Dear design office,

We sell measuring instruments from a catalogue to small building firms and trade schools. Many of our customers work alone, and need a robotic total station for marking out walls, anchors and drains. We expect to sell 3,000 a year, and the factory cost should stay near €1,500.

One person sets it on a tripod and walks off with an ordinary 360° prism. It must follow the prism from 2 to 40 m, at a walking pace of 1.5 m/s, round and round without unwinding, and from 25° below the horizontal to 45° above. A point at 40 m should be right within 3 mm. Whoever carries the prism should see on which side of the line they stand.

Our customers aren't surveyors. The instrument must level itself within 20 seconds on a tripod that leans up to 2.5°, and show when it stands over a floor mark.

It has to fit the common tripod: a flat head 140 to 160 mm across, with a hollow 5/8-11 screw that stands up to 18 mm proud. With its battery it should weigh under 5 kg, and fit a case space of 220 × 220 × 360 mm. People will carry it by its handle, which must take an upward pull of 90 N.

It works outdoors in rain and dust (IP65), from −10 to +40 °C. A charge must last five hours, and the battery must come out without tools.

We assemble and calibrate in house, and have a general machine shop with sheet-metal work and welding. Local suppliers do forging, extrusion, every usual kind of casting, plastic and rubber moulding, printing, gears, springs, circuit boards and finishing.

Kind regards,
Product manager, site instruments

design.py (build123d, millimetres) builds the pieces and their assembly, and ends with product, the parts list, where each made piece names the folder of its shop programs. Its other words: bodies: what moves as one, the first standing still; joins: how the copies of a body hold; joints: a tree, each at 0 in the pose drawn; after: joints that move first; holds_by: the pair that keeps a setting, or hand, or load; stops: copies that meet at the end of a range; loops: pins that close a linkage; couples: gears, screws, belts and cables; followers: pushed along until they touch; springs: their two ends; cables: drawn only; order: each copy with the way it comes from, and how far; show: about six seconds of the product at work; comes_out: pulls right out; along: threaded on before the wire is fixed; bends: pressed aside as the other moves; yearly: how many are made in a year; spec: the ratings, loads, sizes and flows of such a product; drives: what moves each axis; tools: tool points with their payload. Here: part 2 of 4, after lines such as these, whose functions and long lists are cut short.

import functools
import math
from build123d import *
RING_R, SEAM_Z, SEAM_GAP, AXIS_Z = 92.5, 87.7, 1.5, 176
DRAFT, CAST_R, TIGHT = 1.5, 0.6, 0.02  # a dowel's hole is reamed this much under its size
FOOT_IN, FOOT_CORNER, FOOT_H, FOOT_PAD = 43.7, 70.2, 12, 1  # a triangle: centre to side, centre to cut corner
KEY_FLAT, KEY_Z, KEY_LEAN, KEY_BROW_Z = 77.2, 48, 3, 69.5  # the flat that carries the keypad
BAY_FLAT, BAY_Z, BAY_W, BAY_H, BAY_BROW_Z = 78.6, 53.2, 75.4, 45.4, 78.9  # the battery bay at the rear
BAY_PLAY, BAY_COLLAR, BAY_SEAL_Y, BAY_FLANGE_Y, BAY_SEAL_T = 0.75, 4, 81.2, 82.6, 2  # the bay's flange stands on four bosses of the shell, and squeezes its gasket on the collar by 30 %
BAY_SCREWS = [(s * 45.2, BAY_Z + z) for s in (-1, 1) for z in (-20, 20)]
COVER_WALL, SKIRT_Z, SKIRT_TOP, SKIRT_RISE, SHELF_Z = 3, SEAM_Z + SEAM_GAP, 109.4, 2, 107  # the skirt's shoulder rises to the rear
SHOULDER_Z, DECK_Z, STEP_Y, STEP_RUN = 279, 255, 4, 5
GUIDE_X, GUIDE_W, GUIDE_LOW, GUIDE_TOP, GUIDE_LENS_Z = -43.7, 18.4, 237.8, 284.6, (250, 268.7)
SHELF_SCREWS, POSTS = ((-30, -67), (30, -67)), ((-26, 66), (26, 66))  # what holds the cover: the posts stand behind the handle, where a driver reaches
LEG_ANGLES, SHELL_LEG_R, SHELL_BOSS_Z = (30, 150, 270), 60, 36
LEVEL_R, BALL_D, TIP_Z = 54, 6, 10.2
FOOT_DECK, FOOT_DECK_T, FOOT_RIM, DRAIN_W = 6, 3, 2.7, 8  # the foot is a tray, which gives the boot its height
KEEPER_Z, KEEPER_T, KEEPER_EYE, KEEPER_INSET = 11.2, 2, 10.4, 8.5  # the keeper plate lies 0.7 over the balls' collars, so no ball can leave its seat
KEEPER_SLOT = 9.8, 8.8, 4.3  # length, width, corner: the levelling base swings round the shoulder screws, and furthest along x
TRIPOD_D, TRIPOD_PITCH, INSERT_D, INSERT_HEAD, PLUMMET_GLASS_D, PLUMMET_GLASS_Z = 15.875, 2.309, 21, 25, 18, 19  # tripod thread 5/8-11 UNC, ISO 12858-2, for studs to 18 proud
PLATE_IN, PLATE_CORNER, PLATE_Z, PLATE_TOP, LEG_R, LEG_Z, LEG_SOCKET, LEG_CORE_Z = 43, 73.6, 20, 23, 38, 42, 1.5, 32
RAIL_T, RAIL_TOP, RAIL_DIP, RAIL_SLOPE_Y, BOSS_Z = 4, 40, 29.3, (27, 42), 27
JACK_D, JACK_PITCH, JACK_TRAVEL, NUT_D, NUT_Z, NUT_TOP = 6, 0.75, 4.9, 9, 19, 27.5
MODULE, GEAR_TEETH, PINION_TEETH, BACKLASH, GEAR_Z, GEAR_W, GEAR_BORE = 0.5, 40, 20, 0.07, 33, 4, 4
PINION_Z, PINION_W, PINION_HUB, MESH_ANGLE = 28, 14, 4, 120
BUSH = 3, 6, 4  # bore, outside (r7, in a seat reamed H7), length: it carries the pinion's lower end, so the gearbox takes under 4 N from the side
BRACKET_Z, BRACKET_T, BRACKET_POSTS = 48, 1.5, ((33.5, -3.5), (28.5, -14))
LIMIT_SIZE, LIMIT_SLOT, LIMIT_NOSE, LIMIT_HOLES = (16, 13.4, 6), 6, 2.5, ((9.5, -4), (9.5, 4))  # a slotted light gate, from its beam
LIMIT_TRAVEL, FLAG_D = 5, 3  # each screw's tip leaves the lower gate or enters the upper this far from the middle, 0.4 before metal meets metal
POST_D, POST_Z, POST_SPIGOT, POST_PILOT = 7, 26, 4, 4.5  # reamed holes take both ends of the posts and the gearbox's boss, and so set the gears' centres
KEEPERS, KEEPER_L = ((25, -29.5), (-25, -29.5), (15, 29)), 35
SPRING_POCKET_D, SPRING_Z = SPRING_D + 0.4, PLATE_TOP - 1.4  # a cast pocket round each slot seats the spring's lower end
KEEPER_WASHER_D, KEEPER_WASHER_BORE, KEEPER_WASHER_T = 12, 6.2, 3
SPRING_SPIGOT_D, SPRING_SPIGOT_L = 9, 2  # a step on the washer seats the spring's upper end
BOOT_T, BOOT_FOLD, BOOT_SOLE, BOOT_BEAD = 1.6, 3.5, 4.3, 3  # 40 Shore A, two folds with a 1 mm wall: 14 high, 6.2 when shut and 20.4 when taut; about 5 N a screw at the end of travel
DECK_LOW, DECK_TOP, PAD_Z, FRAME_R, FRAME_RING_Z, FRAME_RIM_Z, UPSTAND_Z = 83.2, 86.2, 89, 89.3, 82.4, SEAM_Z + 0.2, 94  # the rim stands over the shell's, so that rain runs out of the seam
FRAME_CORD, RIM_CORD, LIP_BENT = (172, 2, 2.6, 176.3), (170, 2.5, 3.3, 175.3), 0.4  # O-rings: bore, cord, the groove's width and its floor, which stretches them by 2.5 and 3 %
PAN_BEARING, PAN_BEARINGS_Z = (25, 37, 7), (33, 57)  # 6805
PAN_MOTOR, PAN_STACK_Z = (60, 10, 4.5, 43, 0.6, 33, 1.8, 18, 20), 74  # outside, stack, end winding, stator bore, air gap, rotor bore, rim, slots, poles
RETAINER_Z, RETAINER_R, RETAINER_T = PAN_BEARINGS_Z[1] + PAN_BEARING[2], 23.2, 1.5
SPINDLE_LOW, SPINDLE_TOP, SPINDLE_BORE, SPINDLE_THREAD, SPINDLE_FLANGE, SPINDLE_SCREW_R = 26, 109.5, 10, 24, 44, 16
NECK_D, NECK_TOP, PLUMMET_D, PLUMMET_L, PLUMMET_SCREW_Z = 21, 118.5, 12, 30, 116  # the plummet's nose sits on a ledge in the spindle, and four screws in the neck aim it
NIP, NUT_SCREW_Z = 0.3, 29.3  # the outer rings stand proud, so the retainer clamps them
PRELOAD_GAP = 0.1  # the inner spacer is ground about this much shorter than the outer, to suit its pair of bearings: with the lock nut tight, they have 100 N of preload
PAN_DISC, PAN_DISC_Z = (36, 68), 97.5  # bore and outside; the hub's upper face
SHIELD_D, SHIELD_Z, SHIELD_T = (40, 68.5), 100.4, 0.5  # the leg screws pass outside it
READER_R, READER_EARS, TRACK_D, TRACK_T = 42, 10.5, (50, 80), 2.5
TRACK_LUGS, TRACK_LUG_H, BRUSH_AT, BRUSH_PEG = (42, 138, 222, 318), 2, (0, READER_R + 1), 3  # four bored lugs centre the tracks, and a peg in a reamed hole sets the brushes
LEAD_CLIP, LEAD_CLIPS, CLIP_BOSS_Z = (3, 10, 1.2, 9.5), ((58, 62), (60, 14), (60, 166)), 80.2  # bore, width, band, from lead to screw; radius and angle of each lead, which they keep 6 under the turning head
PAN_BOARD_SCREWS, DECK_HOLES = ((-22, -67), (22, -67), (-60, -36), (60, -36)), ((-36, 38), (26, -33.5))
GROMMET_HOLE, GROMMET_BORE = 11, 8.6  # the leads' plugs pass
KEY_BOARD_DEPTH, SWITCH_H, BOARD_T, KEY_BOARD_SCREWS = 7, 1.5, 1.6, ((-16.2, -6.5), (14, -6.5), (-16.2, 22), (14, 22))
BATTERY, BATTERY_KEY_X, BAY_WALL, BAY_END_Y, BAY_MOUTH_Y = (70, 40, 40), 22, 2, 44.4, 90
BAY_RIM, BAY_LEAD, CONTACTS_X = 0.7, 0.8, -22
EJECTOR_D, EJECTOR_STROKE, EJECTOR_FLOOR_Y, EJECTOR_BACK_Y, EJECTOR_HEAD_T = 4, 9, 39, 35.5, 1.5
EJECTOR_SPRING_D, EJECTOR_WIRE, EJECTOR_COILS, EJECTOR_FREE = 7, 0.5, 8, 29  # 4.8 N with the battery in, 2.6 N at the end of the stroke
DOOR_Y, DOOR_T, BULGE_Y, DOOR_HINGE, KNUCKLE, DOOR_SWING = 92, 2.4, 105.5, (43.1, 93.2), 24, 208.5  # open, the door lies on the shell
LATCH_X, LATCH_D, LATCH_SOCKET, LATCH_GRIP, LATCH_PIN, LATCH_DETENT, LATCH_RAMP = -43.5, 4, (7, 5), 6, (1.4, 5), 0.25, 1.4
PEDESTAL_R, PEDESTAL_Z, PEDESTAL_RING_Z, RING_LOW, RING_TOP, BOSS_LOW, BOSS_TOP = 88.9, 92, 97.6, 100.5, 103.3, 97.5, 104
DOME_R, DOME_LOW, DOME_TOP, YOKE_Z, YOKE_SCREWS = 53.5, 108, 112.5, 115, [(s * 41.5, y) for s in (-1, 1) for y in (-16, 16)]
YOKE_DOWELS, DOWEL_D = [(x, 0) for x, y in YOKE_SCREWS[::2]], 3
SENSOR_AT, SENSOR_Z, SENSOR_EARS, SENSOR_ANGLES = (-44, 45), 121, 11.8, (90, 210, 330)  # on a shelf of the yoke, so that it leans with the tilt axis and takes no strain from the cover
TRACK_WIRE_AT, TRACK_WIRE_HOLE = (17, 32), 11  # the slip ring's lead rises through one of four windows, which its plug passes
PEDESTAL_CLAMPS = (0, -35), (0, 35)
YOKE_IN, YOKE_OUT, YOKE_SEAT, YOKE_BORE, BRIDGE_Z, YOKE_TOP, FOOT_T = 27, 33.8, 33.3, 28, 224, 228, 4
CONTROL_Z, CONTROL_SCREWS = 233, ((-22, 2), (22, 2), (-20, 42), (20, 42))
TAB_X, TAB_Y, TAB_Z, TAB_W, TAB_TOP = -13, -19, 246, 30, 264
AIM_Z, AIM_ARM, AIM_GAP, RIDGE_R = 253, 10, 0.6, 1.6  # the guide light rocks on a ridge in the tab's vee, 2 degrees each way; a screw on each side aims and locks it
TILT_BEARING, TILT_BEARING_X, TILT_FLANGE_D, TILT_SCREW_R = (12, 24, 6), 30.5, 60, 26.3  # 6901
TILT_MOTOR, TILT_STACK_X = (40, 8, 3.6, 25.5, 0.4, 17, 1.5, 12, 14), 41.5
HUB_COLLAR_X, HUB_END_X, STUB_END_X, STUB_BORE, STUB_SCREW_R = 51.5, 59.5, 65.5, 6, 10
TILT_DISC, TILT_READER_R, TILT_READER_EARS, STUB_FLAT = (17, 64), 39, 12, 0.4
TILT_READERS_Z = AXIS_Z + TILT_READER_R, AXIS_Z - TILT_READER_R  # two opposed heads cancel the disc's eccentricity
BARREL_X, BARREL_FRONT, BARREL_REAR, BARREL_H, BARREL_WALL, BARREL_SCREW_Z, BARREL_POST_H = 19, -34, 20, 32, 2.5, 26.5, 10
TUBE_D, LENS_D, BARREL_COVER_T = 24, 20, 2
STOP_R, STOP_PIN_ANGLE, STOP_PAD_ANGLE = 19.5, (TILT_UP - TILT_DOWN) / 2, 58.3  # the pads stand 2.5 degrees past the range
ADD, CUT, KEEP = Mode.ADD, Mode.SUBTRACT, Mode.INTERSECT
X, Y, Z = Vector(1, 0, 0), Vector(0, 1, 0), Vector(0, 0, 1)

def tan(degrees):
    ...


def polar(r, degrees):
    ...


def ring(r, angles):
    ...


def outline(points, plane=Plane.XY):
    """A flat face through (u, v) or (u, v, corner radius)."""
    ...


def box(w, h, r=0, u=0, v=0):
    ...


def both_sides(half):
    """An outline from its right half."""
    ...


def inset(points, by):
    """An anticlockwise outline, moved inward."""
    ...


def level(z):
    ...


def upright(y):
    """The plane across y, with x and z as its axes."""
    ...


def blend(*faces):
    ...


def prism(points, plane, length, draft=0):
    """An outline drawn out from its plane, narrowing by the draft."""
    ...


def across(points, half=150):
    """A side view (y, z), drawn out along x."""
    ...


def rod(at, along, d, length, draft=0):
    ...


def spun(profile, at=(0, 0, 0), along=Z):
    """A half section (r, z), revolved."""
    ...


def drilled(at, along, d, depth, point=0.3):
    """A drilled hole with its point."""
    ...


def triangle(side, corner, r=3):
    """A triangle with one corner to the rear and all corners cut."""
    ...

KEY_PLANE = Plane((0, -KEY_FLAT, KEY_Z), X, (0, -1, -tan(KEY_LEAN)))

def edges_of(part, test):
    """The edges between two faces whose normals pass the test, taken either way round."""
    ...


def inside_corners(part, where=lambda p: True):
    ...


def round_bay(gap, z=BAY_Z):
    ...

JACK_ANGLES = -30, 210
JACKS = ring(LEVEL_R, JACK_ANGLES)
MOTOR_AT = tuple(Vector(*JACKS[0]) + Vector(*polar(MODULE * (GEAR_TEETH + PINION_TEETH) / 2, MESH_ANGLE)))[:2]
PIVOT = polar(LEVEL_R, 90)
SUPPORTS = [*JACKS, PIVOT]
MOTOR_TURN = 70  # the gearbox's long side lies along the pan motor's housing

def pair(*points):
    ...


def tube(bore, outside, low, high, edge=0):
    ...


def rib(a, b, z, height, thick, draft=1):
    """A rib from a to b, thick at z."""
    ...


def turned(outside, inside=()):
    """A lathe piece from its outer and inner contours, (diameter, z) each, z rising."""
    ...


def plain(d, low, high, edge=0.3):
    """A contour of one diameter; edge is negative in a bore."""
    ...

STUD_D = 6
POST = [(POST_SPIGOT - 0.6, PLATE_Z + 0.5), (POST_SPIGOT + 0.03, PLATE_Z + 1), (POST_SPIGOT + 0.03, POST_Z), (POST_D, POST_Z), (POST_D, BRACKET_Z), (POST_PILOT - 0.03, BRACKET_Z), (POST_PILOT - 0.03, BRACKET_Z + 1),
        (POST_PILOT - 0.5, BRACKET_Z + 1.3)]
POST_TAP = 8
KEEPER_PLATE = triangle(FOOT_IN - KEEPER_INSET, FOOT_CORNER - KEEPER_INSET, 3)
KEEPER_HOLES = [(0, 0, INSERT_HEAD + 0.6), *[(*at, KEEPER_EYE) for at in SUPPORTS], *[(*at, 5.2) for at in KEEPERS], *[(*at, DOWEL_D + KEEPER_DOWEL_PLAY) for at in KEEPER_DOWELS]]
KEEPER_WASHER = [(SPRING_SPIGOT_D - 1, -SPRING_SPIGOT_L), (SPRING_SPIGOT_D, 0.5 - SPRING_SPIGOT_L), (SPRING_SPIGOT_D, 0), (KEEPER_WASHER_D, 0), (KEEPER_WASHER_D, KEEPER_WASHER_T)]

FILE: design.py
def make_bracket_post():
    with BuildPart() as post:
        add(turned(POST))
        add(drilled((0, 0, POST[-1][1]), -Z, 3, POST_TAP), mode=CUT)
    return post.part


def make_keeper_washer():
    """Stepped: it centres the spring on the shoulder screw. The spring bears on z = 0."""
    return turned(KEEPER_WASHER, [(KEEPER_WASHER_BORE, -SPRING_SPIGOT_L), (KEEPER_WASHER_BORE, KEEPER_WASHER_T)])


def make_keeper_plate():
    """Carries the body by the three collars when the springs can't, and the foot when it is lifted."""
    with BuildPart() as plate:
        extrude(outline(KEEPER_PLATE), KEEPER_T, dir=Z)
        add([rod((x, y, 0), Z, d, KEEPER_T) for x, y, d in KEEPER_HOLES], mode=CUT)
    return plate.part


def toothed(teeth, z):
    """An involute spur gear's face, with a tooth along x."""
    pitch, alpha = MODULE * teeth / 2, math.radians(20)
    base, root, tip = pitch * math.cos(alpha), pitch - 1.25 * MODULE, pitch + MODULE
    involute = lambda r: math.tan(a := math.acos(min(base / r, 1))) - a
    half = lambda r: math.degrees((math.pi * MODULE / 2 - BACKLASH) / (2 * pitch) + involute(pitch) - involute(r))
    edges, step = [], 360 / teeth
    for k in range(teeth):
        up, down = ([Vector(*polar(r, k * step + s * (half(r) + fill)), z) for r, fill in ((root, math.degrees(0.08 / root)), (max(base, root + 0.25), 0), (pitch, 0), (tip, 0))] for s in (-1, 1))
        edges += [Edge.make_line(*up[:2]), Edge.make_three_point_arc(*up[1:]), Edge.make_line(up[3], down[3]), Edge.make_three_point_arc(*down[:0:-1]), Edge.make_line(*down[1::-1]),
                  Edge.make_line(down[0], up[0].rotate(Axis.Z, step))]
    return Face(Wire(edges))


def make_levelling_gear():
    with BuildPart() as gear:
        extrude(toothed(GEAR_TEETH, GEAR_Z), GEAR_W, dir=Z)
        add(rod((0, 0, GEAR_Z), Z, GEAR_BORE, GEAR_W), mode=CUT)
    return gear.part


PINION_TOP = PINION_Z + PINION_W + PINION_HUB
PINION_SCREW_Z, PINION_HUB_D, PINION_BORE, PINION_DRILL, PINION_REAMED_Z = PINION_TOP - PINION_HUB / 2, 8.4, 3.02, 2.8, 39
PINION_JOURNAL = [(BUSH[0] - 0.62, BOSS_Z - BUSH[2] - 0.5), (BUSH[0] - 0.02, BOSS_Z - BUSH[2] - 0.2), (BUSH[0] - 0.02, PINION_Z)]


def make_levelling_pinion():
    """It hangs on the gearbox's shaft, and its journal runs in a bush in the levelling base."""
    with BuildPart() as pinion:
        extrude(toothed(PINION_TEETH, PINION_Z), PINION_W, dir=Z)
        add([rod((0, 0, PINION_Z + PINION_W), Z, PINION_HUB_D, PINION_HUB), turned(PINION_JOURNAL)])
        add([rod((0, 0, PINION_REAMED_Z), Z, PINION_BORE, 20), drilled((0, 0, PINION_REAMED_Z), -Z, PINION_DRILL, 1, 0.2), rod((0, 0, PINION_SCREW_Z), Y, 2, 5)], mode=CUT)
    return pinion.part


def plate_rail():
    """It carries the frame's legs to the three balls, and dips under the battery bay."""
    rim, (front, rear) = triangle(PLATE_IN - 0.9, PLATE_CORNER - 0.9, 6), RAIL_SLOPE_Y
    with BuildPart() as rail:
        add(prism(rim, level(PLATE_TOP - 1), RAIL_TOP - PLATE_TOP + 1, 1.2))
        add(prism(inset(rim, RAIL_T), level(PLATE_TOP - 1), RAIL_TOP, -2.3), mode=CUT)
        add(across([(front, RAIL_TOP), (rear, RAIL_DIP), (99, RAIL_DIP), (99, 60), (front, 60)]), mode=CUT)
    return rail.part


def plate_ribs():
    """(from, to, top): from the eye outward, between the drive's bosses, and from each ball's boss to the rail and to its pinion."""
    low = [(polar(15.5, a), polar(r, a)) for a, r in ((90, LEVEL_R), *((a, LEG_R) for a in LEG_ANGLES))] + [ends for at in BRACKET_POSTS for ends in zip(pair(at), pair(MOTOR_AT))]
    high = [(at, Vector(*at) + Vector(*polar(r, a + turn))) for at, a in zip(SUPPORTS, (*JACK_ANGLES, 90)) for r, turn in ((13, -60), (16.5, 0), (13, 60))] + list(zip(pair(MOTOR_AT), JACKS))
    return [(*ends, POST_Z - 0.5) for ends in low] + [(*ends, BOSS_Z - 0.5) for ends in high]


def plate_casting():
    eye, legs, low = INSERT_HEAD + 4, ring(LEG_R, LEG_ANGLES), PLATE_Z + 1
    floor = outline(triangle(PLATE_IN - 2.5, PLATE_CORNER - 2.5), level(PLATE_TOP))  # within the rail
    with BuildPart() as plate:
        add([prism(triangle(PLATE_IN, PLATE_CORNER, 1.5), level(PLATE_Z), PLATE_TOP - PLATE_Z, 2), plate_rail()])
        fillet(inside_corners(plate.part, floor.is_inside), 1.5)
        add([rod((*at, low), Z, d, BOSS_Z - low, 3) for d, spots in ((NUT_D + 6, JACKS), (STUD_D + 6, [PIVOT]), (BUSH[1] + 4, pair(MOTOR_AT))) for at in spots])
        add([rod((*at, low), Z, 8.8, LEG_Z - low, 1.1) for at in legs] + [rod((*at, low), Z, POST_D + 2, POST_Z - low, 3) for at in pair(*BRACKET_POSTS)])
        add([rod((0, 0, PLATE_TOP - 0.5), Z, eye + 6, 3, 3)] + [rib(a, b, low, top - low, 3.6, 3) for a, b, top in plate_ribs()])
        fillet(inside_corners(plate.part, floor.is_inside), CAST_R)
        cores = (NUT_D - 1.2, JACKS), (STUD_D - 1.2, [PIVOT]), (BUSH[1] - 1.2, pair(MOTOR_AT)), (2.8, pair(*BRACKET_POSTS))
        add([rod((*at, PLATE_Z - 1), Z, d, 9, -1.5) for d, spots in cores for at in spots], mode=CUT)
        add([prism(box(*KEEPER_SLOT, *at), level(PLATE_Z - 1), 9, -1.5) for at in KEEPERS], mode=CUT)
        add([rod((*at, SPRING_Z), Z, SPRING_POCKET_D, PLATE_TOP - SPRING_Z, -8) for at in KEEPERS], mode=CUT)
        add([rod((*at, PLATE_Z), Z, 5.2, LEG_CORE_Z - PLATE_Z, 2) for at in legs] + [rod((*at, LEG_CORE_Z), Z, 2.5, LEG_Z - LEG_CORE_Z, -1.5) for at in legs], mode=CUT)
        add(rod((0, 0, PLATE_Z - 1), Z, eye, 8, -3), mode=CUT)  # the tripod insert rises into it
    return plate.part


def make_levelling_base():
    with BuildPart() as plate:
        add(plate_casting())
        seats = (NUT_D, JACKS), (STUD_D, [PIVOT]), (BUSH[1], pair(MOTOR_AT)), (POST_SPIGOT, pair(*BRACKET_POSTS))
        add([rod((*at, PLATE_Z), Z, d, BOSS_Z - PLATE_Z) for d, spots in seats for at in spots] + [rod((*at, LEG_Z), -Z, 4, LEG_Z - LEG_CORE_Z) for at in ring(LEG_R, LEG_ANGLES)], mode=CUT)
    return plate.part


LIMIT_SCREWS = [tuple(Vector(*JACKS[0]) + Vector(*at).rotate(Axis.Z, JACK_ANGLES[0]))[:2] for at in LIMIT_HOLES]


def bracket_holes():
    """(x, y, diameter): the gearbox's boss and the two posts, which are reamed; the gearbox's screws; the screw's tip; the limit gates' screws, which are tapped."""
    return [(*MOTOR_AT, N20_BOSS + 0.02), *[(*at, POST_PILOT) for at in BRACKET_POSTS], *[(*tuple(Vector(*MOTOR_AT) + Vector(*polar(s * N20_APART / 2, MOTOR_TURN)))[:2], 1.8) for s in (-1, 1)],
            (*JACKS[0], FLAG_D + 2), *[(*at, 3) for at in LIMIT_SCREWS]]


BRACKET = [(23.5, -18, 3), (39.5, -23.2, 4), (42, -32, 3), (54, -41, 3), (63, -26.5, 3), (38, 3, 3), (27.5, 1, 3)]


def make_motor_bracket():
    with BuildPart() as bracket:
        extrude(outline(BRACKET), BRACKET_T, dir=Z)
        add([rod((x, y, 0), Z, d, BRACKET_T) for x, y, d in bracket_holes()], mode=CUT)
    return bracket.part


def boot_body(t):
    low, leg, by = FOOT_DECK + 1, (PLATE_Z - FOOT_DECK - 2) / 4, FOOT_RIM + 0.2 + t
    rows = ((FOOT_DECK, 0), *[(low + k * leg, k % 2 * BOOT_FOLD) for k in range(5)], (PLATE_Z, 0))
    return blend(*[outline(triangle(FOOT_IN - by - fold, FOOT_CORNER - by - fold, 3), level(z)) for z, fold in rows])


def round_plate(*rows):
    """A body round the levelling base's edge, through rows of (z, how far outside it)."""
    return blend(*[outline(triangle(PLATE_IN + out, PLATE_CORNER + out, 1.5 + out / 2), level(z)) for z, out in rows])


def make_boot():
    """Its sole is bonded in the foot. Its upper end is a channel round the levelling base's edge, with a bead that the shell squeezes by a quarter."""
    sole = FOOT_RIM + 0.2 + BOOT_SOLE
    with BuildPart() as boot:
        add([boot_body(0), round_plate((PLATE_Z - 1, 1.2), ((PLATE_Z + PLATE_TOP) / 2, BOOT_BEAD), (PLATE_TOP + 1, 1.4))])
        add([boot_body(BOOT_T) & prism(box(200, 200), level(FOOT_DECK + 1), PLATE_Z), prism(triangle(FOOT_IN - sole, FOOT_CORNER - sole, 2), level(FOOT_DECK), 1.1, 3)], mode=CUT)
        add([round_plate((PLATE_Z, 0), (PLATE_TOP, -0.1)), round_plate((PLATE_TOP, -0.7), (PLATE_TOP + 1, -0.2))], mode=CUT)
    return boot.part


# ---- Base frame, pan axis and battery bay
KEY_BOARD_PLANE = KEY_PLANE.offset(-KEY_BOARD_DEPTH - BOARD_T)
BAY_END, BAY_FLANGE = Plane((0, BAY_END_Y, BAY_Z), -X, Y), Plane((0, BAY_FLANGE_Y, BAY_Z), X, -Y)
READER_SCREWS = [(s * READER_R, y) for s in (1, -1) for y in (-READER_EARS, READER_EARS)]
BRUSH_SCREWS = [(x, BRUSH_AT[1]) for x in (-READER_EARS, READER_EARS)]
CLIP_SCREWS = [polar(r + LEAD_CLIP[3], a) for r, a in LEAD_CLIPS]
FRAME_BORE = [(PAN_BEARING[1] - 2.6, 30), (PAN_BEARING[1] - 2.6, PAN_BEARINGS_Z[0]), (PAN_BEARING[1], PAN_BEARINGS_Z[0]), (PAN_BEARING[1], RETAINER_Z - NIP - 0.5), (PAN_BEARING[1] + 1, RETAINER_Z - NIP),
              (PAN_MOTOR[0] - 2, RETAINER_Z - NIP), (PAN_MOTOR[0] - 2, PAN_STACK_Z), (PAN_MOTOR[0] + 0.05, PAN_STACK_Z), (PAN_MOTOR[0] + 0.05, DECK_TOP - 0.6), (PAN_MOTOR[0] + 1.25, DECK_TOP)]
FRAME_GROOVE_Z = (FRAME_RING_Z + FRAME_RIM_Z) / 2


def rim_cut(r, low, high, groove_z, cord):
    """What the lathe takes off a rim: its outside and the cord's groove."""
    floor, a, b = cord[3] / 2, groove_z - cord[2] / 2, groove_z + cord[2] / 2
    return spun([(r, low), (r + 3, low), (r + 3, high), (r, high), (r, b), (floor, b), (floor, a), (r, a)])


def frame_casting():
    with BuildPart() as frame:
        add(spun([(16.2, 31), (22, 31, 1), (22.6, RETAINER_Z - 4.5, 2), (32.8, RETAINER_Z - 4.5, 3), (33.3, DECK_LOW, 2), (84, DECK_LOW), (84.3, FRAME_RING_Z), (FRAME_R + 0.6, FRAME_RING_Z),
                  (FRAME_R + 0.4, FRAME_RIM_Z), (82.6, FRAME_RIM_Z), (82.3, UPSTAND_Z), (80.3, UPSTAND_Z), (80, DECK_TOP, 1), (29.7, DECK_TOP), (29.3, PAN_STACK_Z + 0.5), (28.6, PAN_STACK_Z + 0.5),
                  (28.3, RETAINER_Z + 0.5), (18.2, RETAINER_Z + 0.5), (17.5, PAN_BEARINGS_Z[0] + 0.5), (16.4, PAN_BEARINGS_Z[0] + 0.5)]).rotate(Axis.Z, 10))
        for a in LEG_ANGLES:
            add([rod((*polar(r, a), z), Z, d, DECK_LOW + 1 - z, -1) for r, z, d in ((LEG_R, LEG_Z - LEG_SOCKET, 11.6), (SHELL_LEG_R, SHELL_BOSS_Z, 10.2))])
            add([rib(polar(LEG_R + 3, a), polar(SHELL_LEG_R - 2, a), 50, DECK_LOW - 49, 2.2, -1), rib(polar(21, a), polar(LEG_R - 4, a), LEG_Z + 1, RETAINER_Z - LEG_Z - 3, 3, -1)])
            add([rod((*polar(RETAINER_R, a), RETAINER_Z - 11), Z, 6.4, 9, -2), rib(polar(30.6, a), polar(LEG_R, a), RETAINER_Z - 2.5, DECK_LOW - RETAINER_Z + 3.5, 8, -1)])
        for x in sorted({x for x, v in KEY_BOARD_SCREWS}):  # lugs for the key board
            add(blend(*[outline(box(w, d, 1, x, KEY_BOARD_PLANE.origin.Y - (z - KEY_BOARD_PLANE.origin.Z) * tan(KEY_LEAN) + d / 2), level(z)) for z, w, d in ((37, 6.4, 4.4), (DECK_LOW + 1, 8, 7.6))]))
        add([rod((*at, DECK_TOP - 1), Z, 8, PAD_Z - DECK_TOP + 1, 3) for at in (*READER_SCREWS, *BRUSH_SCREWS, BRUSH_AT, *PAN_BOARD_SCREWS)])
        add([rod((*at, CLIP_BOSS_Z), Z, 8.4, DECK_LOW + 1 - CLIP_BOSS_Z, -3) for at in CLIP_SCREWS])
        fillet(inside_corners(frame.part, lambda p: math.hypot(p.X, p.Y) > LEG_R + 6.6 or p.Z > DECK_TOP - 0.1), CAST_R)
        add([spun([(0, -LEG_SOCKET), (4.4, -LEG_SOCKET), (4.12, 0), (2.2, 0), (2.35, 3), (3.7, 3), (4.6, 48), (0, 48)], (*at, LEG_Z)) for at in ring(LEG_R, LEG_ANGLES)], mode=CUT)  # a socket for the levelling base's boss, and the screw's well
        add([rod((*at, SHELL_BOSS_Z + 6), Z, 6, 50, -1) for at in ring(SHELL_LEG_R, LEG_ANGLES)], mode=CUT)
        add([rod((*at, DECK_LOW - 1), Z, GROMMET_HOLE, 6, -3) for at in DECK_HOLES], mode=CUT)
    return frame.part


def frame_side_holes():
    """(mouth, way in) of the tapped holes in the lugs and in the shell's legs."""
    return [(KEY_BOARD_PLANE.from_local_coords(at), -KEY_PLANE.z_dir) for at in KEY_BOARD_SCREWS] + [(Vector(*at, SHELL_BOSS_Z), Z) for at in ring(SHELL_LEG_R, LEG_ANGLES)]


def make_base_frame():
    with BuildPart() as frame:
        add(frame_casting())
        add([spun([(0, 30), *[(d / 2, z) for d, z in FRAME_BORE], (0, DECK_TOP)]), rim_cut(FRAME_R, 80, 90, FRAME_GROOVE_Z, FRAME_CORD)], mode=CUT)
        add([rod((*at, DECK_LOW - 0.5), Z, 3, 8) for at in (*READER_SCREWS, *BRUSH_SCREWS, *PAN_BOARD_SCREWS)], mode=CUT)
        add([rod((*BRUSH_AT, DECK_LOW - 0.5), Z, BRUSH_PEG, 8)] + [rod((*at, CLIP_BOSS_Z), Z, 4, 7) for at in CLIP_SCREWS], mode=CUT)
        add([drilled((*at, RETAINER_Z), -Z, 3, 7.5) for at in ring(RETAINER_R, LEG_ANGLES)], mode=CUT)
        add([rod(at - way, way, 3, 9) for at, way in frame_side_holes()], mode=CUT)
    return frame.part


ROTOR_Z = PAN_STACK_Z - 2, PAN_STACK_Z + PAN_MOTOR[1] + 2

SPINDLE_SEATS = PAN_BEARING[0] - 0.01, PAN_BEARING[0] + 0.01  # the lower ring slides under the nut; the upper is a light press fit
SPINDLE = [(SPINDLE_THREAD - 1.6, SPINDLE_LOW), (SPINDLE_THREAD, SPINDLE_LOW + 0.8), (SPINDLE_THREAD, PAN_BEARINGS_Z[0] + 1), (PAN_BEARING[0] - 0.6, PAN_BEARINGS_Z[0] + 1), (SPINDLE_SEATS[0], PAN_BEARINGS_Z[0] + 1.5),
           (SPINDLE_SEATS[0], PAN_BEARINGS_Z[1] - 1), (SPINDLE_SEATS[1], PAN_BEARINGS_Z[1]), (SPINDLE_SEATS[1], RETAINER_Z), (28.4, RETAINER_Z), (28.4, ROTOR_Z[0] - 1), (PAN_MOTOR[5] - 1, ROTOR_Z[0] - 1), (PAN_MOTOR[5] - 0.03, ROTOR_Z[0] - 0.5), (PAN_MOTOR[5] - 0.03, ROTOR_Z[1]),
           (PAN_DISC[0] - 1, ROTOR_Z[1]), (PAN_DISC[0] - 0.03, ROTOR_Z[1] + 0.5), (PAN_DISC[0] - 0.03, PAN_DISC_Z), (SHIELD_D[0] - 0.2, PAN_DISC_Z), (SHIELD_D[0] - 0.2, SHIELD_Z + SHIELD_T),
           (SPINDLE_FLANGE - 0.04, SHIELD_Z + SHIELD_T), (SPINDLE_FLANGE - 0.04, SPINDLE_TOP - 0.4)]
NECK = [(SPINDLE_FLANGE - 0.8, SPINDLE_TOP), (NECK_D, SPINDLE_TOP), (NECK_D, NECK_TOP - 0.5), (NECK_D - 1, NECK_TOP)]
PLUMMET_Z, PLUMMET_ANGLES = NECK_TOP - PLUMMET_L, (0, 90, 180, 270)
PLUMMET_BORE = [(SPINDLE_BORE, PLUMMET_Z), (PLUMMET_D + 0.08, PLUMMET_Z), (PLUMMET_D + 0.08, PLUMMET_Z + 2), (PLUMMET_D + 1.4, PLUMMET_Z + 4), (PLUMMET_D + 1.4, NECK_TOP)]
SPINDLE_RELIEF = SPINDLE_THREAD - 1.6, PAN_BEARINGS_Z[0] - 1, PAN_BEARINGS_Z[0] + 1
SPINDLE_SCREWS, SPANNER_HOLES = ring(SPINDLE_SCREW_R, (45, 135, 225, 315)), ring(14.2, (0, 180))
SPACER_L = PAN_BEARINGS_Z[1] - PAN_BEARINGS_Z[0] - PAN_BEARING[2]
OUTER_SPACER = plain(PAN_BEARING[1] - 0.1, 0, SPACER_L, 0.3), plain(33.4, 0, SPACER_L, -0.2)
INNER_SPACER_D, INNER_SPACER_L, LOWER_RING_Z = (31.4, 1.5), SPACER_L - PRELOAD_GAP, PAN_BEARINGS_Z[0] + PRELOAD_GAP  # outside and its chamfers
LOCK_NUT = [(32, SPINDLE_LOW + 0.5), (33, SPINDLE_LOW + 1), (33, LOWER_RING_Z - 1), (28.4, LOWER_RING_Z - 1), (28.4, LOWER_RING_Z)], [(SPINDLE_THREAD, SPINDLE_LOW + 0.5), (SPINDLE_THREAD, LOWER_RING_Z)]


def make_pan_spindle():
    with BuildPart() as spindle:
        add(turned(SPINDLE + NECK, [(SPINDLE_BORE, SPINDLE_LOW), *PLUMMET_BORE]))
        add([rod((0, 0, PLUMMET_SCREW_Z), polar(1, a), 3, NECK_D) for a in PLUMMET_ANGLES], mode=CUT)
        add(tube(SPINDLE_RELIEF[0], 26, *SPINDLE_RELIEF[1:]), mode=CUT)
        add([drilled((*at, SPINDLE_TOP), -Z, 3, 7.2) for at in SPINDLE_SCREWS], mode=CUT)
    return spindle.part


def make_dust_shield():
    """Turns with the spindle, between the slip ring and the code disc, and catches what the brushes wear off."""
    with BuildPart() as shield:
        with BuildSketch():
            Circle(SHIELD_D[1] / 2)
            Circle(SHIELD_D[0] / 2, mode=CUT)
        extrude(amount=SHIELD_T)
    return shield.part


def make_outer_spacer():
    return turned(*OUTER_SPACER)


def inner_spacer(length):
    return plain(INNER_SPACER_D[0], 0, length, INNER_SPACER_D[1]), plain(PAN_BEARING[0] + 0.05, 0, length, -0.4)


def make_inner_spacer():
    """While the spindle is pressed in, it passes the force from the upper inner ring to the lower, which stands on the press's sleeve, so the balls carry none."""
    return turned(*inner_spacer(INNER_SPACER_L))


def make_lock_nut():
    with BuildPart() as nut:
        add(turned(*LOCK_NUT))
        add([drilled((*at, LOCK_NUT[0][0][1]), Z, 2, 3) for at in SPANNER_HOLES] + [rod((0, 0, NUT_SCREW_Z), Y, 3, 20)], mode=CUT)
    return nut.part


RETAINER_D = 34, 55


def make_bearing_retainer():
    with BuildPart() as retainer:
        with BuildSketch():
            Circle(RETAINER_D[1] / 2)
            Circle(RETAINER_D[0] / 2, mode=CUT)
            with Locations(*ring(RETAINER_R, LEG_ANGLES)):
                Circle(1.7, mode=CUT)
        extrude(amount=RETAINER_T)
    return retainer.part


LIP = [(82.6, FRAME_RIM_Z), (84.6, FRAME_RIM_Z), (84.6, FRAME_RIM_Z + 1.4), (88.6, PEDESTAL_Z + LIP_BENT), (87.3, PEDESTAL_Z + LIP_BENT), (83.3, FRAME_RIM_Z + 1.4), (82.6, FRAME_RIM_Z + 1.4)]


def make_lip_seal():
    """Sits round the frame's upstand; its long greased lip, of 40 Shore A, wipes the pedestal's rim with about 0.03 N m of drag."""
    with BuildPart() as seal:
        add(spun(LIP))
    return seal.part


def bay_body(t):
    rows = ((BAY_END_Y - 2, -0.6), (BAY_MOUTH_Y + t, 0.5)) if t else ((BAY_END_Y - 2, -0.4), (BAY_FLANGE_Y + 1, 0.4))
    with BuildPart() as body:
        add(blend(*[outline(box(BAY_W - 2 * t + w, BAY_H - 2 * t + w, 3 - t, v=BAY_Z), upright(y)) for y, w in rows]))
        split(bisect_by=BAY_END.offset(t))
    return body.part


def bay_blank():
    with BuildPart() as bay:
        add([bay_body(0), prism(box(BAY_W + 23, BAY_H + 5, 4), BAY_FLANGE, -2, -2)])
        add(prism(box(BAY_W + 2 * BAY_RIM, BAY_H + 2 * BAY_RIM, 3.5, v=BAY_Z), upright(BAY_MOUTH_Y), BAY_MOUTH_Y - BAY_FLANGE_Y - 1, -1))
        add(prism([(LATCH_X - 5, BAY_Z - 5, 4.9), (1 - BAY_W / 2, BAY_Z - 5), (1 - BAY_W / 2, BAY_Z + 5), (LATCH_X - 5, BAY_Z + 5, 4.9)], upright(BAY_MOUTH_Y), BAY_MOUTH_Y - BAY_FLANGE_Y - 1, -1))
        add(rod((0, EJECTOR_BACK_Y, BAY_Z), Y, EJECTOR_SPRING_D + 4.6, BAY_END_Y + 1 - EJECTOR_BACK_Y, -1))
        for s in (-1, 1):  # the hinge's lugs
            x, y = DOOR_HINGE
            side = [(BAY_W / 2 - 1, BAY_FLANGE_Y + 1), (x + 2.6, BAY_FLANGE_Y + 1), (x + 2.3, y + 2.3, 2.2), (x - 2.2, y + 2.3, 2.2), (x - 2.3, BAY_MOUTH_Y - 0.3), (BAY_W / 2 - 1, BAY_MOUTH_Y - 0.3)]
            lug = lambda at, t: outline([(x - 9, BAY_Z + s * (KNUCKLE / 2 + 0.2 - t)), (x + 9, BAY_Z + s * (KNUCKLE / 2 + 0.2 - t)), (x + 9, BAY_Z + s * (KNUCKLE / 2 + 4 + t)), (x - 9, BAY_Z + s * (KNUCKLE / 2 + 4 + t))], upright(at))
            add(prism(side, level(BAY_Z - 20), 40) & blend(lug(BAY_FLANGE_Y, 0.3), lug(y + 3, 0)))
        add(bay_body(BAY_WALL), mode=CUT)
        add(blend(*[outline(box(BAY_W - 2 * BAY_WALL + w, BAY_H - 2 * BAY_WALL + w, 1, v=BAY_Z), upright(BAY_MOUTH_Y - y)) for y, w in ((2.5, 0), (0, 0.5 + 2 * BAY_LEAD))]), mode=CUT)  # lead-in
        add(prism(box(2, 3, 0.5, BATTERY_KEY_X, BAY_Z - BAY_H / 2 + BAY_WALL + 0.5), upright(BAY_END_Y + 1), -30, 0.6))  # the battery goes in one way round only
        add([rod((x, BAY_FLANGE_Y, z), Y, 3.6, 2) for x, z in BAY_SCREWS] + [prism(box(10, 5, 1, CONTACTS_X, BAY_Z), upright(BAY_END_Y - 2), -7, -1)], mode=CUT)
        add([rod((0, EJECTOR_FLOOR_Y, BAY_Z), Y, EJECTOR_SPRING_D + 1, 9, -1), rod((0, EJECTOR_BACK_Y, BAY_Z), Y, EJECTOR_D + 0.25, 5, -0.5)], mode=CUT)
        add(rod((LATCH_X, BAY_MOUTH_Y, BAY_Z), -Y, *LATCH_SOCKET), mode=CUT)
    return bay.part


def make_battery_bay():
    with BuildPart() as bay:
        add(bay_blank())
        add(rod((*DOOR_HINGE, BAY_Z - 20), Z, 2 - TIGHT, 40), mode=CUT)
    return bay.part


BATTERY_Y = BAY_MOUTH_Y - BATTERY[1]
EJECTOR_SPRING_L = BATTERY_Y - EJECTOR_HEAD_T - EJECTOR_FLOOR_Y
EJECTOR_CLIP_Y, CLIP = EJECTOR_BACK_Y - EJECTOR_STROKE, (3.2, 7, 0.6)  # DIN 6799: groove, outside, thickness
EJECTOR = [(EJECTOR_D - 0.8, EJECTOR_CLIP_Y - 2), (EJECTOR_D, EJECTOR_CLIP_Y - 1.6), (EJECTOR_D, EJECTOR_FLOOR_Y + 0.5), (5.4, EJECTOR_FLOOR_Y + 0.5), (5.4, BATTERY_Y - EJECTOR_HEAD_T),
           (7.6, BATTERY_Y - EJECTOR_HEAD_T), (7.6, BATTERY_Y)]
EJECTOR_GROOVE = CLIP[0], EJECTOR_CLIP_Y - CLIP[2] - 0.05, EJECTOR_CLIP_Y


def make_ejector():
    """When the door opens, it pushes the battery out far enough to be gripped."""
    with BuildPart() as ejector:
        add(turned(EJECTOR))
        add(tube(EJECTOR_GROOVE[0], EJECTOR_D + 1, *EJECTOR_GROOVE[1:]), mode=CUT)
    return ejector.part


def make_ejector_spring():
    return sleeve(EJECTOR_SPRING_D - 2 * EJECTOR_WIRE, EJECTOR_SPRING_D, 0, EJECTOR_SPRING_L)


def bulge(t):
    """The door's dome, which stiffens it."""
    rows = ((DOOR_Y + DOOR_T - 0.2 - 1.1 * t, BAY_W - 5 - 1.8 * t, BAY_H - 4.4 - 1.8 * t), (BULGE_Y - t, 44 - t, 34 - 1.8 * t))
    with BuildPart() as dome:
        add(blend(*[outline(box(w, h, 5 - t, v=BAY_Z), upright(y)) for y, w, h in rows]))
        fillet(dome.faces().sort_by(Axis.Y)[-1].edges(), 3.5 - t)
    return dome.part


def door_blank():
    half = BAY_W / 2 + BAY_RIM
    with BuildPart() as door:
        add(prism(box(2 * half, BAY_H + 2 * BAY_RIM, 3.5, v=BAY_Z), upright(DOOR_Y), -DOOR_T, 3))
        add(prism(box(17, 13, 5, LATCH_X + 2.5, BAY_Z), upright(DOOR_Y), -DOOR_T, 3))
        add(prism([(half - 3, DOOR_Y), (DOOR_HINGE[0] - 1.8, DOOR_Y), (DOOR_HINGE[0] - 1.2, DOOR_HINGE[1] - 2.2, 0), (DOOR_HINGE[0] + 2.2, DOOR_HINGE[1] - 2.2, 2), (DOOR_HINGE[0] + 2.2, DOOR_HINGE[1] + 2.2, 2),
                   (DOOR_HINGE[0] - 2, DOOR_HINGE[1] + 2.2), (half - 3, DOOR_Y + DOOR_T)], level(BAY_Z - KNUCKLE / 2), KNUCKLE))
        add(bulge(0))
        add(bulge(2.2), mode=CUT)
        add([rod((LATCH_X, DOOR_Y - 1, BAY_Z), Y, LATCH_D + 0.25, 5), prism(box(LATCH_PIN[1] + 0.5, LATCH_PIN[0] + 0.5, u=LATCH_X, v=BAY_Z), upright(DOOR_Y - 1), -5)], mode=CUT)
    return door.part


def make_battery_door():
    with BuildPart() as door:
        add(door_blank())
        add([drilled((*DOOR_HINGE, BAY_Z + s * KNUCKLE / 2), Z * -s, 2.2, 6.5) for s in (-1, 1)], mode=CUT)
    return door.part


DOOR_PAD, DOOR_PAD_HOLE, DOOR_PAD_T = box(BAY_W + 2 * BAY_RIM - 0.2, BAY_H + 2 * BAY_RIM - 0.2, 3.5), box(BAY_W - 8.4, BAY_H - 8.4, 2), 3


def make_door_gasket():
    """A frame of foam, squeezed by a third on the bay's rim and on the battery's edge, which it holds against contacts and ejector with 13 N."""
    with BuildPart() as gasket:
        extrude(outline(DOOR_PAD) - outline(DOOR_PAD_HOLE), DOOR_PAD_T, dir=Z)
    return gasket.part


BAY_SEAL = round_bay(2.5, 0), round_bay(0.3, 0)


def make_bay_seal():
    """A frame of closed-cell adhesive foam, on the back of the bay's flange."""
    with BuildPart() as seal:
        extrude(outline(BAY_SEAL[0]) - outline(BAY_SEAL[1]), BAY_SEAL_T, dir=Z)
    return seal.part


# ---- Pedestal, yoke and tilt axis
SENSOR_SCREWS = [(SENSOR_AT[0] + x, SENSOR_AT[1] + y) for x, y in ring(SENSOR_EARS, SENSOR_ANGLES)]
PEDESTAL_HOLES = [(3, SHELF_SCREWS), (4, YOKE_SCREWS), (4.5, POSTS), (DOWEL_D - TIGHT, YOKE_DOWELS)]
PEDESTAL_BORE = [(TRACK_D[1] + 0.86, DOME_LOW - TRACK_LUG_H), (TRACK_D[1] + 0.06, DOME_LOW - TRACK_LUG_H + 0.4), (TRACK_D[1] + 0.06, DOME_LOW), (SPINDLE_FLANGE + 0.8, DOME_LOW), (SPINDLE_FLANGE, DOME_LOW + 0.4),
                 (SPINDLE_FLANGE, SPINDLE_TOP)]


def pedestal_casting():
    with BuildPart() as pedestal:
        add(spun([(NECK_D / 2 + 0.4, SPINDLE_TOP - 0.5), (SPINDLE_FLANGE / 2 - 0.8, SPINDLE_TOP - 0.5), (SPINDLE_FLANGE / 2 - 0.6, DOME_LOW - 0.3), (TRACK_D[1] / 2 - 1, DOME_LOW - 0.3),
                  (TRACK_D[1] / 2 - 0.7, DOME_LOW), (DOME_R - 3.6, DOME_LOW, 1), (DOME_R - 3, RING_LOW, 1), (84.3, RING_LOW, 1), (84.8, PEDESTAL_Z - 0.5),
                  (PEDESTAL_R + 0.7, PEDESTAL_Z - 0.5), (PEDESTAL_R + 0.4, RING_TOP), (DOME_R + 0.4, RING_TOP, 1), (DOME_R, DOME_TOP, 2), (NECK_D / 2 + 0.6, DOME_TOP)]).rotate(Axis.Z, 10))
        for at in (*SHELF_SCREWS, *POSTS):
            add(spun([(0, BOSS_LOW), (3.8, BOSS_LOW), (4, RING_LOW + 1), (4.6, RING_LOW + 1), (4.5, BOSS_TOP), (0, BOSS_TOP)], (*at, 0)))
        add([spun([(0, DOME_TOP - 1), (6.6, DOME_TOP - 1), (6.6, DOME_TOP), (5.45, DOME_TOP, 0.8), (5.3, YOKE_Z + 0.5), (0, YOKE_Z + 0.5)], (*at, 0)) for at in YOKE_SCREWS])
        add([rod((*at, DOME_TOP - 1), Z, 7, YOKE_Z + 1.5 - DOME_TOP, 3) for at in YOKE_DOWELS])
        add([rib(polar(TRACK_D[1] / 2 - 0.5, a), polar(DOME_R - 2.6, a), DOME_LOW + 0.5, -0.5 - TRACK_LUG_H, 4.4, 3) for a in TRACK_LUGS])
        add([rod((*at, DOME_LOW - 2), Z, d, 9, -2) for d, spots in ((8, PEDESTAL_CLAMPS), (TRACK_WIRE_HOLE, pair(TRACK_WIRE_AT, (TRACK_WIRE_AT[0], -TRACK_WIRE_AT[1])))) for at in spots], mode=CUT)
        add([rod((*at, DOME_LOW - 1), Z, 2.6, 10, -1.5) for at in YOKE_SCREWS], mode=CUT)
    return pedestal.part


def make_pedestal():
    with BuildPart() as pedestal:
        add(pedestal_casting())
        add([rim_cut(PEDESTAL_R, 90, 105, PEDESTAL_RING_Z, RIM_CORD), rod((0, 0, PEDESTAL_Z), -Z, 190, 2), rod((0, 0, YOKE_Z), Z, 120, 2)], mode=CUT)
        add(spun([(0, DOME_LOW - TRACK_LUG_H), *[(d / 2, z) for d, z in PEDESTAL_BORE], (0, SPINDLE_TOP)]), mode=CUT)
        add([rod((*at, 95), Z, d, 22) for d, spots in (*PEDESTAL_HOLES, (3.4, SPINDLE_SCREWS)) for at in spots], mode=CUT)
    return pedestal.part


def make_cover_post():
    """Takes the handle's pull from the cover's deck to the pedestal, past the yoke."""
    with BuildPart() as post:
        with BuildSketch(level(BOSS_TOP)):
            RegularPolygon(4, 6, major_radius=False)
        extrude(amount=DECK_Z - COVER_WALL - BOSS_TOP)
        add([drilled((0, 0, BOSS_TOP), Z, 4, 12), drilled((0, 0, DECK_Z - COVER_WALL), -Z, 4, 12)], mode=CUT)
    return post.part


TILT_SCREWS = ring(TILT_SCREW_R, (60, 120, 240, 300))
STOP_PADS = ring(STOP_R, (270 - STOP_PAD_ANGLE, 270 + STOP_PAD_ANGLE))
TAB_PLANE = Plane((0, TAB_Y, TAB_Z), X, (0, -1, tan(1)))
AIM_SCREWS = [(TAB_X + s * AIM_ARM, AIM_Z - TAB_Z) for s in (-1, 1)]
SEAT_LOW_Z = TILT_READERS_Z[1] - 6
SENSOR_SHELF = [(-YOKE_IN, 15), (-YOKE_IN, 41, 5), (SENSOR_AT[0], 68, 5.5), (-62, 40, 5.5), (-46, 15)]


def yoke_in(z):
    return YOKE_IN + (BRIDGE_Z - z) * tan(1)


def yoke_gap():
    return prism(both_sides([(yoke_in(100), 100), (YOKE_IN, BRIDGE_Z, 1.5)]), upright(-80), -160)


def yoke_casting():
    low = YOKE_Z - 0.5
    with BuildPart() as yoke:
        add(blend(outline(box(2 * YOKE_OUT + 4, 54, 2), level(low)), outline(box(2 * YOKE_OUT, 43, 2, v=0.5), level(YOKE_TOP))))
        add([prism(shape, level(low), FOOT_T + 0.5, 3) for shape in (box(94, 44, 5), SENSOR_SHELF)])
        add([rod((*at, YOKE_Z + 1), Z, 7.6, SENSOR_Z - YOKE_Z - 0.7, 3) for at in SENSOR_SCREWS])
        for y in (-7, 7):  # ribs from the feet up the outside of the uprights
            add(blend(outline(box(90, 3.2, v=y), level(low + 1)), outline(box(2 * YOKE_OUT + 1, 2.2, v=y), level(SEAT_LOW_Z - 1))))
        add(yoke_gap(), mode=CUT)
        add(prism(box(50, 32, 4, v=32), level(BRIDGE_Z), YOKE_TOP - BRIDGE_Z, 3))
        add([rod((*at, YOKE_TOP - 1), Z, 7.4, CONTROL_Z - YOKE_TOP + 1, 3) for at in CONTROL_SCREWS])
        add(prism(box(TAB_W, 5.8, 1, TAB_X, TAB_Y + AIM_GAP - (TAB_Z - YOKE_TOP + 1) * tan(1) + 2.9), level(YOKE_TOP - 1), TAB_TOP - YOKE_TOP + 1, 1))
        add([rod((*at, low - 1), Z, 4.4, 7, -2) for at in YOKE_SCREWS], mode=CUT)
        fillet(inside_corners(yoke.part), CAST_R)
        apex = RIDGE_R * math.sqrt(2)
        add(TAB_PLANE * prism([(TAB_X, -apex), (TAB_X + apex, 0), (TAB_X - apex, 0)], upright(YOKE_TOP + 6 - TAB_Z), YOKE_TOP - TAB_TOP), mode=CUT)
    return yoke.part


def yoke_side_holes():
    """(side, y, z, diameter) of the holes in the uprights' milled faces."""
    return ([(s, y, AXIS_Z + z, 3) for s in (1, -1) for y, z in TILT_SCREWS] + [(-1, y, z, 3) for z in TILT_READERS_Z for y in (-TILT_READER_EARS, TILT_READER_EARS)]
            + [(1, y, AXIS_Z + z, 2.5) for y, z in STOP_PADS])


def make_yoke():
    with BuildPart() as yoke:
        add(yoke_casting())
        split(bisect_by=level(YOKE_Z))
        add([rod((*at, SENSOR_Z), Z, 9, 1) for at in SENSOR_SCREWS] + [rod((*at, YOKE_Z), Z, 3, 7) for at in SENSOR_SCREWS], mode=CUT)
        add([prism(box(10, 100, u=s * (YOKE_SEAT + 5), v=SEAT_LOW_Z + 50), upright(-40), -80) for s in (-1, 1)], mode=CUT)
        add([rod((-40, 0, AXIS_Z), X, YOKE_BORE, 80)] + [rod((s * 35, y, z), X * -s, d, 9) for s, y, z, d in yoke_side_holes()], mode=CUT)
        add([rod((*at, BRIDGE_Z - 1), Z, 3, 12) for at in CONTROL_SCREWS] + [rod((*at, YOKE_Z), Z, DOWEL_D + 0.02, FOOT_T) for at in YOKE_DOWELS], mode=CUT)
        add([rod(TAB_PLANE.from_local_coords(at), -TAB_PLANE.z_dir, 3, 8) for at in AIM_SCREWS], mode=CUT)
    return yoke.part


# The tilt axis' round pieces lie along their own z, which is the distance from the barrel's middle.
BEARING_OUT = TILT_BEARING_X + TILT_BEARING[2]
JOURNAL_X = TILT_BEARING_X - 0.4  # the shoulders stand back: the two nuts centre the barrel and preload its bearings, and the hubs' screws keep the setting
JOURNAL_D = TILT_BEARING[0] - 0.01  # g5: the inner rings slide
CARRIER = [(YOKE_BORE - 0.8, TILT_BEARING_X - 1.5), (YOKE_BORE - 0.03, TILT_BEARING_X - 1), (YOKE_BORE - 0.03, YOKE_SEAT), (TILT_FLANGE_D, YOKE_SEAT), (TILT_FLANGE_D, BEARING_OUT)]
CARRIER_BORE = [(21.4, TILT_BEARING_X - 1.5), (21.4, TILT_BEARING_X), (TILT_BEARING[1], TILT_BEARING_X), (TILT_BEARING[1], BEARING_OUT - 0.3), (TILT_BEARING[1] + 0.6, BEARING_OUT)]
HOUSING_END = TILT_STACK_X + TILT_MOTOR[1] + 1
HOUSING = [*CARRIER, (45, BEARING_OUT), (45, HOUSING_END - 0.4), (44.2, HOUSING_END)]
HOUSING_BORE = [*CARRIER_BORE, (TILT_MOTOR[0] - 1.6, BEARING_OUT), (TILT_MOTOR[0] - 1.6, TILT_STACK_X), (TILT_MOTOR[0] + 0.05, TILT_STACK_X), (TILT_MOTOR[0] + 0.05, HOUSING_END - 0.5), (TILT_MOTOR[0] + 1, HOUSING_END)]
STUB = [(9.4, BARREL_X - 2), (9.98, BARREL_X - 1.6), (9.98, BARREL_X), (26, BARREL_X), (26, BARREL_X + 3), (15, BARREL_X + 3), (15, JOURNAL_X), (JOURNAL_D, JOURNAL_X), (JOURNAL_D, HUB_END_X - 2.4),
        (TILT_BEARING[0] - 0.8, HUB_END_X - 2), (10, HUB_END_X - 2), (10, STUB_END_X - 0.6), (8.8, STUB_END_X)]
STUB_RELIEF, STUB_SCREWS = (8.8, HUB_END_X - 2, HUB_END_X - 0.5), ring(STUB_SCREW_R, (90, 210, 330))
HUB = [(15.4, BEARING_OUT), (15.4, BEARING_OUT + 2), (TILT_MOTOR[5] - 0.8, BEARING_OUT + 2), (TILT_MOTOR[5] - 0.03, BEARING_OUT + 2.4), (TILT_MOTOR[5] - 0.03, HUB_COLLAR_X), (21, HUB_COLLAR_X), (21, HUB_END_X)]
HUB_BORE = plain(TILT_BEARING[0] + 0.02, BEARING_OUT, HUB_END_X, -0.3)
HUB_SCREW_X, STUB_FLAT_L = HUB_COLLAR_X + 3.5, 4


def flanged(outside, inside, holes, d):
    with BuildPart() as piece:
        add(turned(outside, inside))
        add([rod((*at, 10), Z, d, 28) for at in holes], mode=CUT)
    return piece.part


def make_motor_housing():
    return flanged(HOUSING, HOUSING_BORE, TILT_SCREWS, 3.4)


def make_bearing_carrier():
    return flanged(CARRIER, CARRIER_BORE, TILT_SCREWS, 3.4)


def make_stub_shaft():
    with BuildPart() as shaft:
        add(flanged(STUB, [(STUB_BORE, STUB[0][1]), (STUB_BORE, STUB_END_X)], STUB_SCREWS, 2.9))
        add(tube(STUB_RELIEF[0], 11, *STUB_RELIEF[1:]), mode=CUT)
        add(prism(box(2, 10, u=TILT_BEARING[0] / 2 - STUB_FLAT + 1), level(HUB_SCREW_X - STUB_FLAT_L / 2), STUB_FLAT_L), mode=CUT)  # for the hub's screw
    return shaft.part


def make_tilt_hub():
    with BuildPart() as hub:
        add(turned(HUB, HUB_BORE))
        add(rod((0, 0, HUB_SCREW_X), X, 3, 12), mode=CUT)
    return hub.part


# The barrel and what it carries are drawn about the crossing of the axes.
STOP_PIN = polar(STOP_R, 270 + STOP_PIN_ANGLE)


def barrel_body(t):
    side, front, rear, high = BARREL_X + 0.5 - 1.9 * t, BARREL_FRONT + 1.6 * t, BARREL_REAR + t, BARREL_H - t
    with BuildPart() as body:
        add(across([(front, t - 17), (t / 2 - 14, 1 - high, 10), (rear, -high), (rear, high), (t / 2 - 14, high - 1, 10), (front, 17 - t)]))
        add(prism(both_sides([(side, front), (side + 0.95 + t / 5, rear)]), level(-50), 100), mode=KEEP)
        fillet(edges_of(body.part, lambda p, a, b: abs(a.X) > 0.9 and abs(b.Z) > 0.5), 4 - t)
        if t:
            fillet(body.faces().sort_by(Axis.Y)[0].edges(), 0.8)
    return body.part


def barrel_casting():
    with BuildPart() as room:
        add(barrel_body(BARREL_WALL))
        add([prism(box(6, 12, 2.8, v=s * (BARREL_SCREW_Z + 3)), upright(BARREL_REAR + 3), 55, -0.9) for s in (-1, 1)], mode=CUT)
    with BuildPart() as barrel:
        add(barrel_body(0))
        add([room.part, rod((0, BARREL_FRONT - 1, 0), Y, TUBE_D - 1.2, 7, -2)], mode=CUT)
        fillet(inside_corners(barrel.part), CAST_R)
    return barrel.part


def barrel_side_holes():
    """(side, y, z, diameter): the stub shafts' pilots and screws, and the stop pin."""
    return [(s, y, z, d) for s in (1, -1) for d, spots in ((10, [(0, 0)]), (2.5, STUB_SCREWS)) for y, z in spots] + [(1, *STOP_PIN, 3 - TIGHT)]


def make_barrel():
    with BuildPart() as barrel:
        add(barrel_casting())
        add(prism(box(2 * BARREL_X, 100), upright(-50), -100), mode=KEEP)
        add([rod((s * 20, y, z), X * -s, d, 6) for s, y, z, d in barrel_side_holes()], mode=CUT)
        add(rod((0, BARREL_FRONT - 1, 0), Y, TUBE_D, 5.2), mode=CUT)
        add([drilled((0, BARREL_REAR, s * BARREL_SCREW_Z), -Y, 3, 9) for s in (-1, 1)], mode=CUT)
    return barrel.part


LENS_TUBE = [(TUBE_D - 0.8, -24), (TUBE_D - 0.04, -23.6), (TUBE_D - 0.04, 0), (27, 0), (27, 2)], [(18, -24), (18, -6), (LENS_D + 0.06, -6), (LENS_D + 0.06, 1.6), (LENS_D + 0.9, 2)]
BARREL_PLATE = box(2 * BARREL_X - 2, 2 * BARREL_H - 1, 3)


def make_lens_tube():
    return turned(*LENS_TUBE)


def barrel_plate(shape, thick):
    with BuildPart() as plate:
        extrude(outline(shape), thick, dir=Z)
        add([rod((0, s * BARREL_SCREW_Z, 0), Z, 3.2, thick) for s in (-1, 1)], mode=CUT)
    return plate.part


def make_barrel_cover():
    """Steel: it shields the receiver and balances the lenses."""
    return barrel_plate(BARREL_PLATE, BARREL_COVER_T)


GUIDE_L, GUIDE_LENS_D, GUIDE_MID = 20, 12, sum(GUIDE_LENS_Z) / 2 - TAB_Z
GUIDE_CELL_X, GUIDE_FILM_T, GUIDE_SIDES = -43, 0.3, (1, -1)  # the side on which the lower (green) and the upper (red) mask is open
MASK_Z, MASK_T, MASK_WINDOW, MASK_OVERLAP = 2.7, 1, (2.6, 4), 0.05  # the masks' front faces lie in the lenses' focal plane
GUIDE_CELLS = [(GUIDE_CELL_X, z - TAB_Z) for z in GUIDE_LENS_Z]
GUIDE_BOARD_SCREWS = [(GUIDE_CELL_X + 11, GUIDE_MID + y) for y in (-11, 11)]


def make_guide_housing():
    """Two cells, one green and one red, each with a lens in front and a mask that covers half of its lamp. Each lens is slid in its seat on a collimator, until the two beams' edges meet, and bonded there.
    A ribbed arm reaches over the yoke's tab; z is to the front."""
    left, right, end, low, high = GUIDE_CELL_X - 7.6, GUIDE_CELL_X + 7.6, TAB_X + TAB_W / 2, GUIDE_MID - 17.4, TAB_TOP - TAB_Z
    with BuildPart() as housing:
        add(prism([(left, low, 3), (end, low, 2), (end, high, 2), (TAB_X - AIM_ARM, high, 2), (right + 6, GUIDE_MID + 17.4, 2), (left, GUIDE_MID + 17.4, 3)], Plane.XY, 3, 2))
        add([rib((right - 1, y), (end - 2, y), 2, 6, 2) for y in (AIM_Z - TAB_Z - 6, AIM_Z - TAB_Z + 6)])
        add(spun([(0, low + 1), (RIDGE_R - 0.8, low + 1), (RIDGE_R, low + 1.8), (RIDGE_R, high - 1.8), (RIDGE_R - 0.8, high - 1), (0, high - 1)], (TAB_X, 0, 0), Y))
        add([prism(box(15, 15.4, 3, x, y), level(1), GUIDE_L - 1, 0.7) for x, y in GUIDE_CELLS])
        add([rod((*at, 1), Z, 4.4, 5.5, 1) for at in GUIDE_BOARD_SCREWS])
        for (x, y), s in zip(GUIDE_CELLS, GUIDE_SIDES):
            add([rod((x, y, GUIDE_L), -Z, GUIDE_LENS_D - 1, GUIDE_L - MASK_Z, 0.7), rod((x, y, GUIDE_L - 2), Z, GUIDE_LENS_D + 0.3, 3), prism(box(9, 9, 1.5, x, y), Plane.XY, MASK_Z - MASK_T, 3)], mode=CUT)
            add(prism(box(*MASK_WINDOW, u=x + s * (MASK_WINDOW[0] / 2 - MASK_OVERLAP), v=y), level(MASK_Z), -MASK_T, -20), mode=CUT)
        add([rod((*at, -1), Z, 3.4, 5) for at in AIM_SCREWS] + [rod((*at, -1), Z, 1.7, 8, 0.3) for at in GUIDE_BOARD_SCREWS], mode=CUT)
    return housing.part


# ---- Boards, bare; their sockets are named by where their leads go: (x, y, the way the mouth faces)
PAN_BOARD = both_sides([(27, -72.5, 2), (54, -56, 2), (70, -33, 2), (70, -16, 2), (55, -16, 2), (42, -32, 2), (21, -48.5, 2)])
KEY_BOARD = box(84, 42, 2, v=7)
CONTROL_BOARD = both_sides([(56, -10, 2), (56, 18, 2), (32, 60, 2)])
GUIDE_BOARD = box(21, 29, 1, GUIDE_CELL_X + 3.8, GUIDE_MID)

SOCKETS = {
    "pan": {"battery": (-62.5, -16, 90), "slip ring": (62.5, -16, 90), "reader left": (-48.5, -24, 39), "reader right": (48.5, -24, 141), "motor": (-31.5, -40.2, 52), "keys": (31.5, -40.2, 128)},
    "key": {"pan board": (42, 21, 0), "motor right": (42, 9.5, 0), "limit right": (42, -7, 0), "motor left": (-42, 9.5, 180), "limit left": (-42, -7, 180)},
    "control": {"motor": (56, 4, 0), "barrel": (-56, -2.5, 180), "upper reader": (-56, 10.5, 180), "lower reader": (-48, 32, 150), "slip ring": (0, 60, 90), "tilt sensor": (18, 60, 90), "plummet": (-17, 60, 90), "guide": (-38, -10, 270)},
    "ranging": {"control": (-8, -10, 180), "ranger": (-8, 8, 180), "tracker": (9, -11, 0)},  # on its outer face, each facing a notch through which its lead leaves the barrel
}
RADIO_AT, GUIDE_SOCKET = (37, 15), (GUIDE_CELL_X + 1, GUIDE_MID)
NOTCH_X = 12
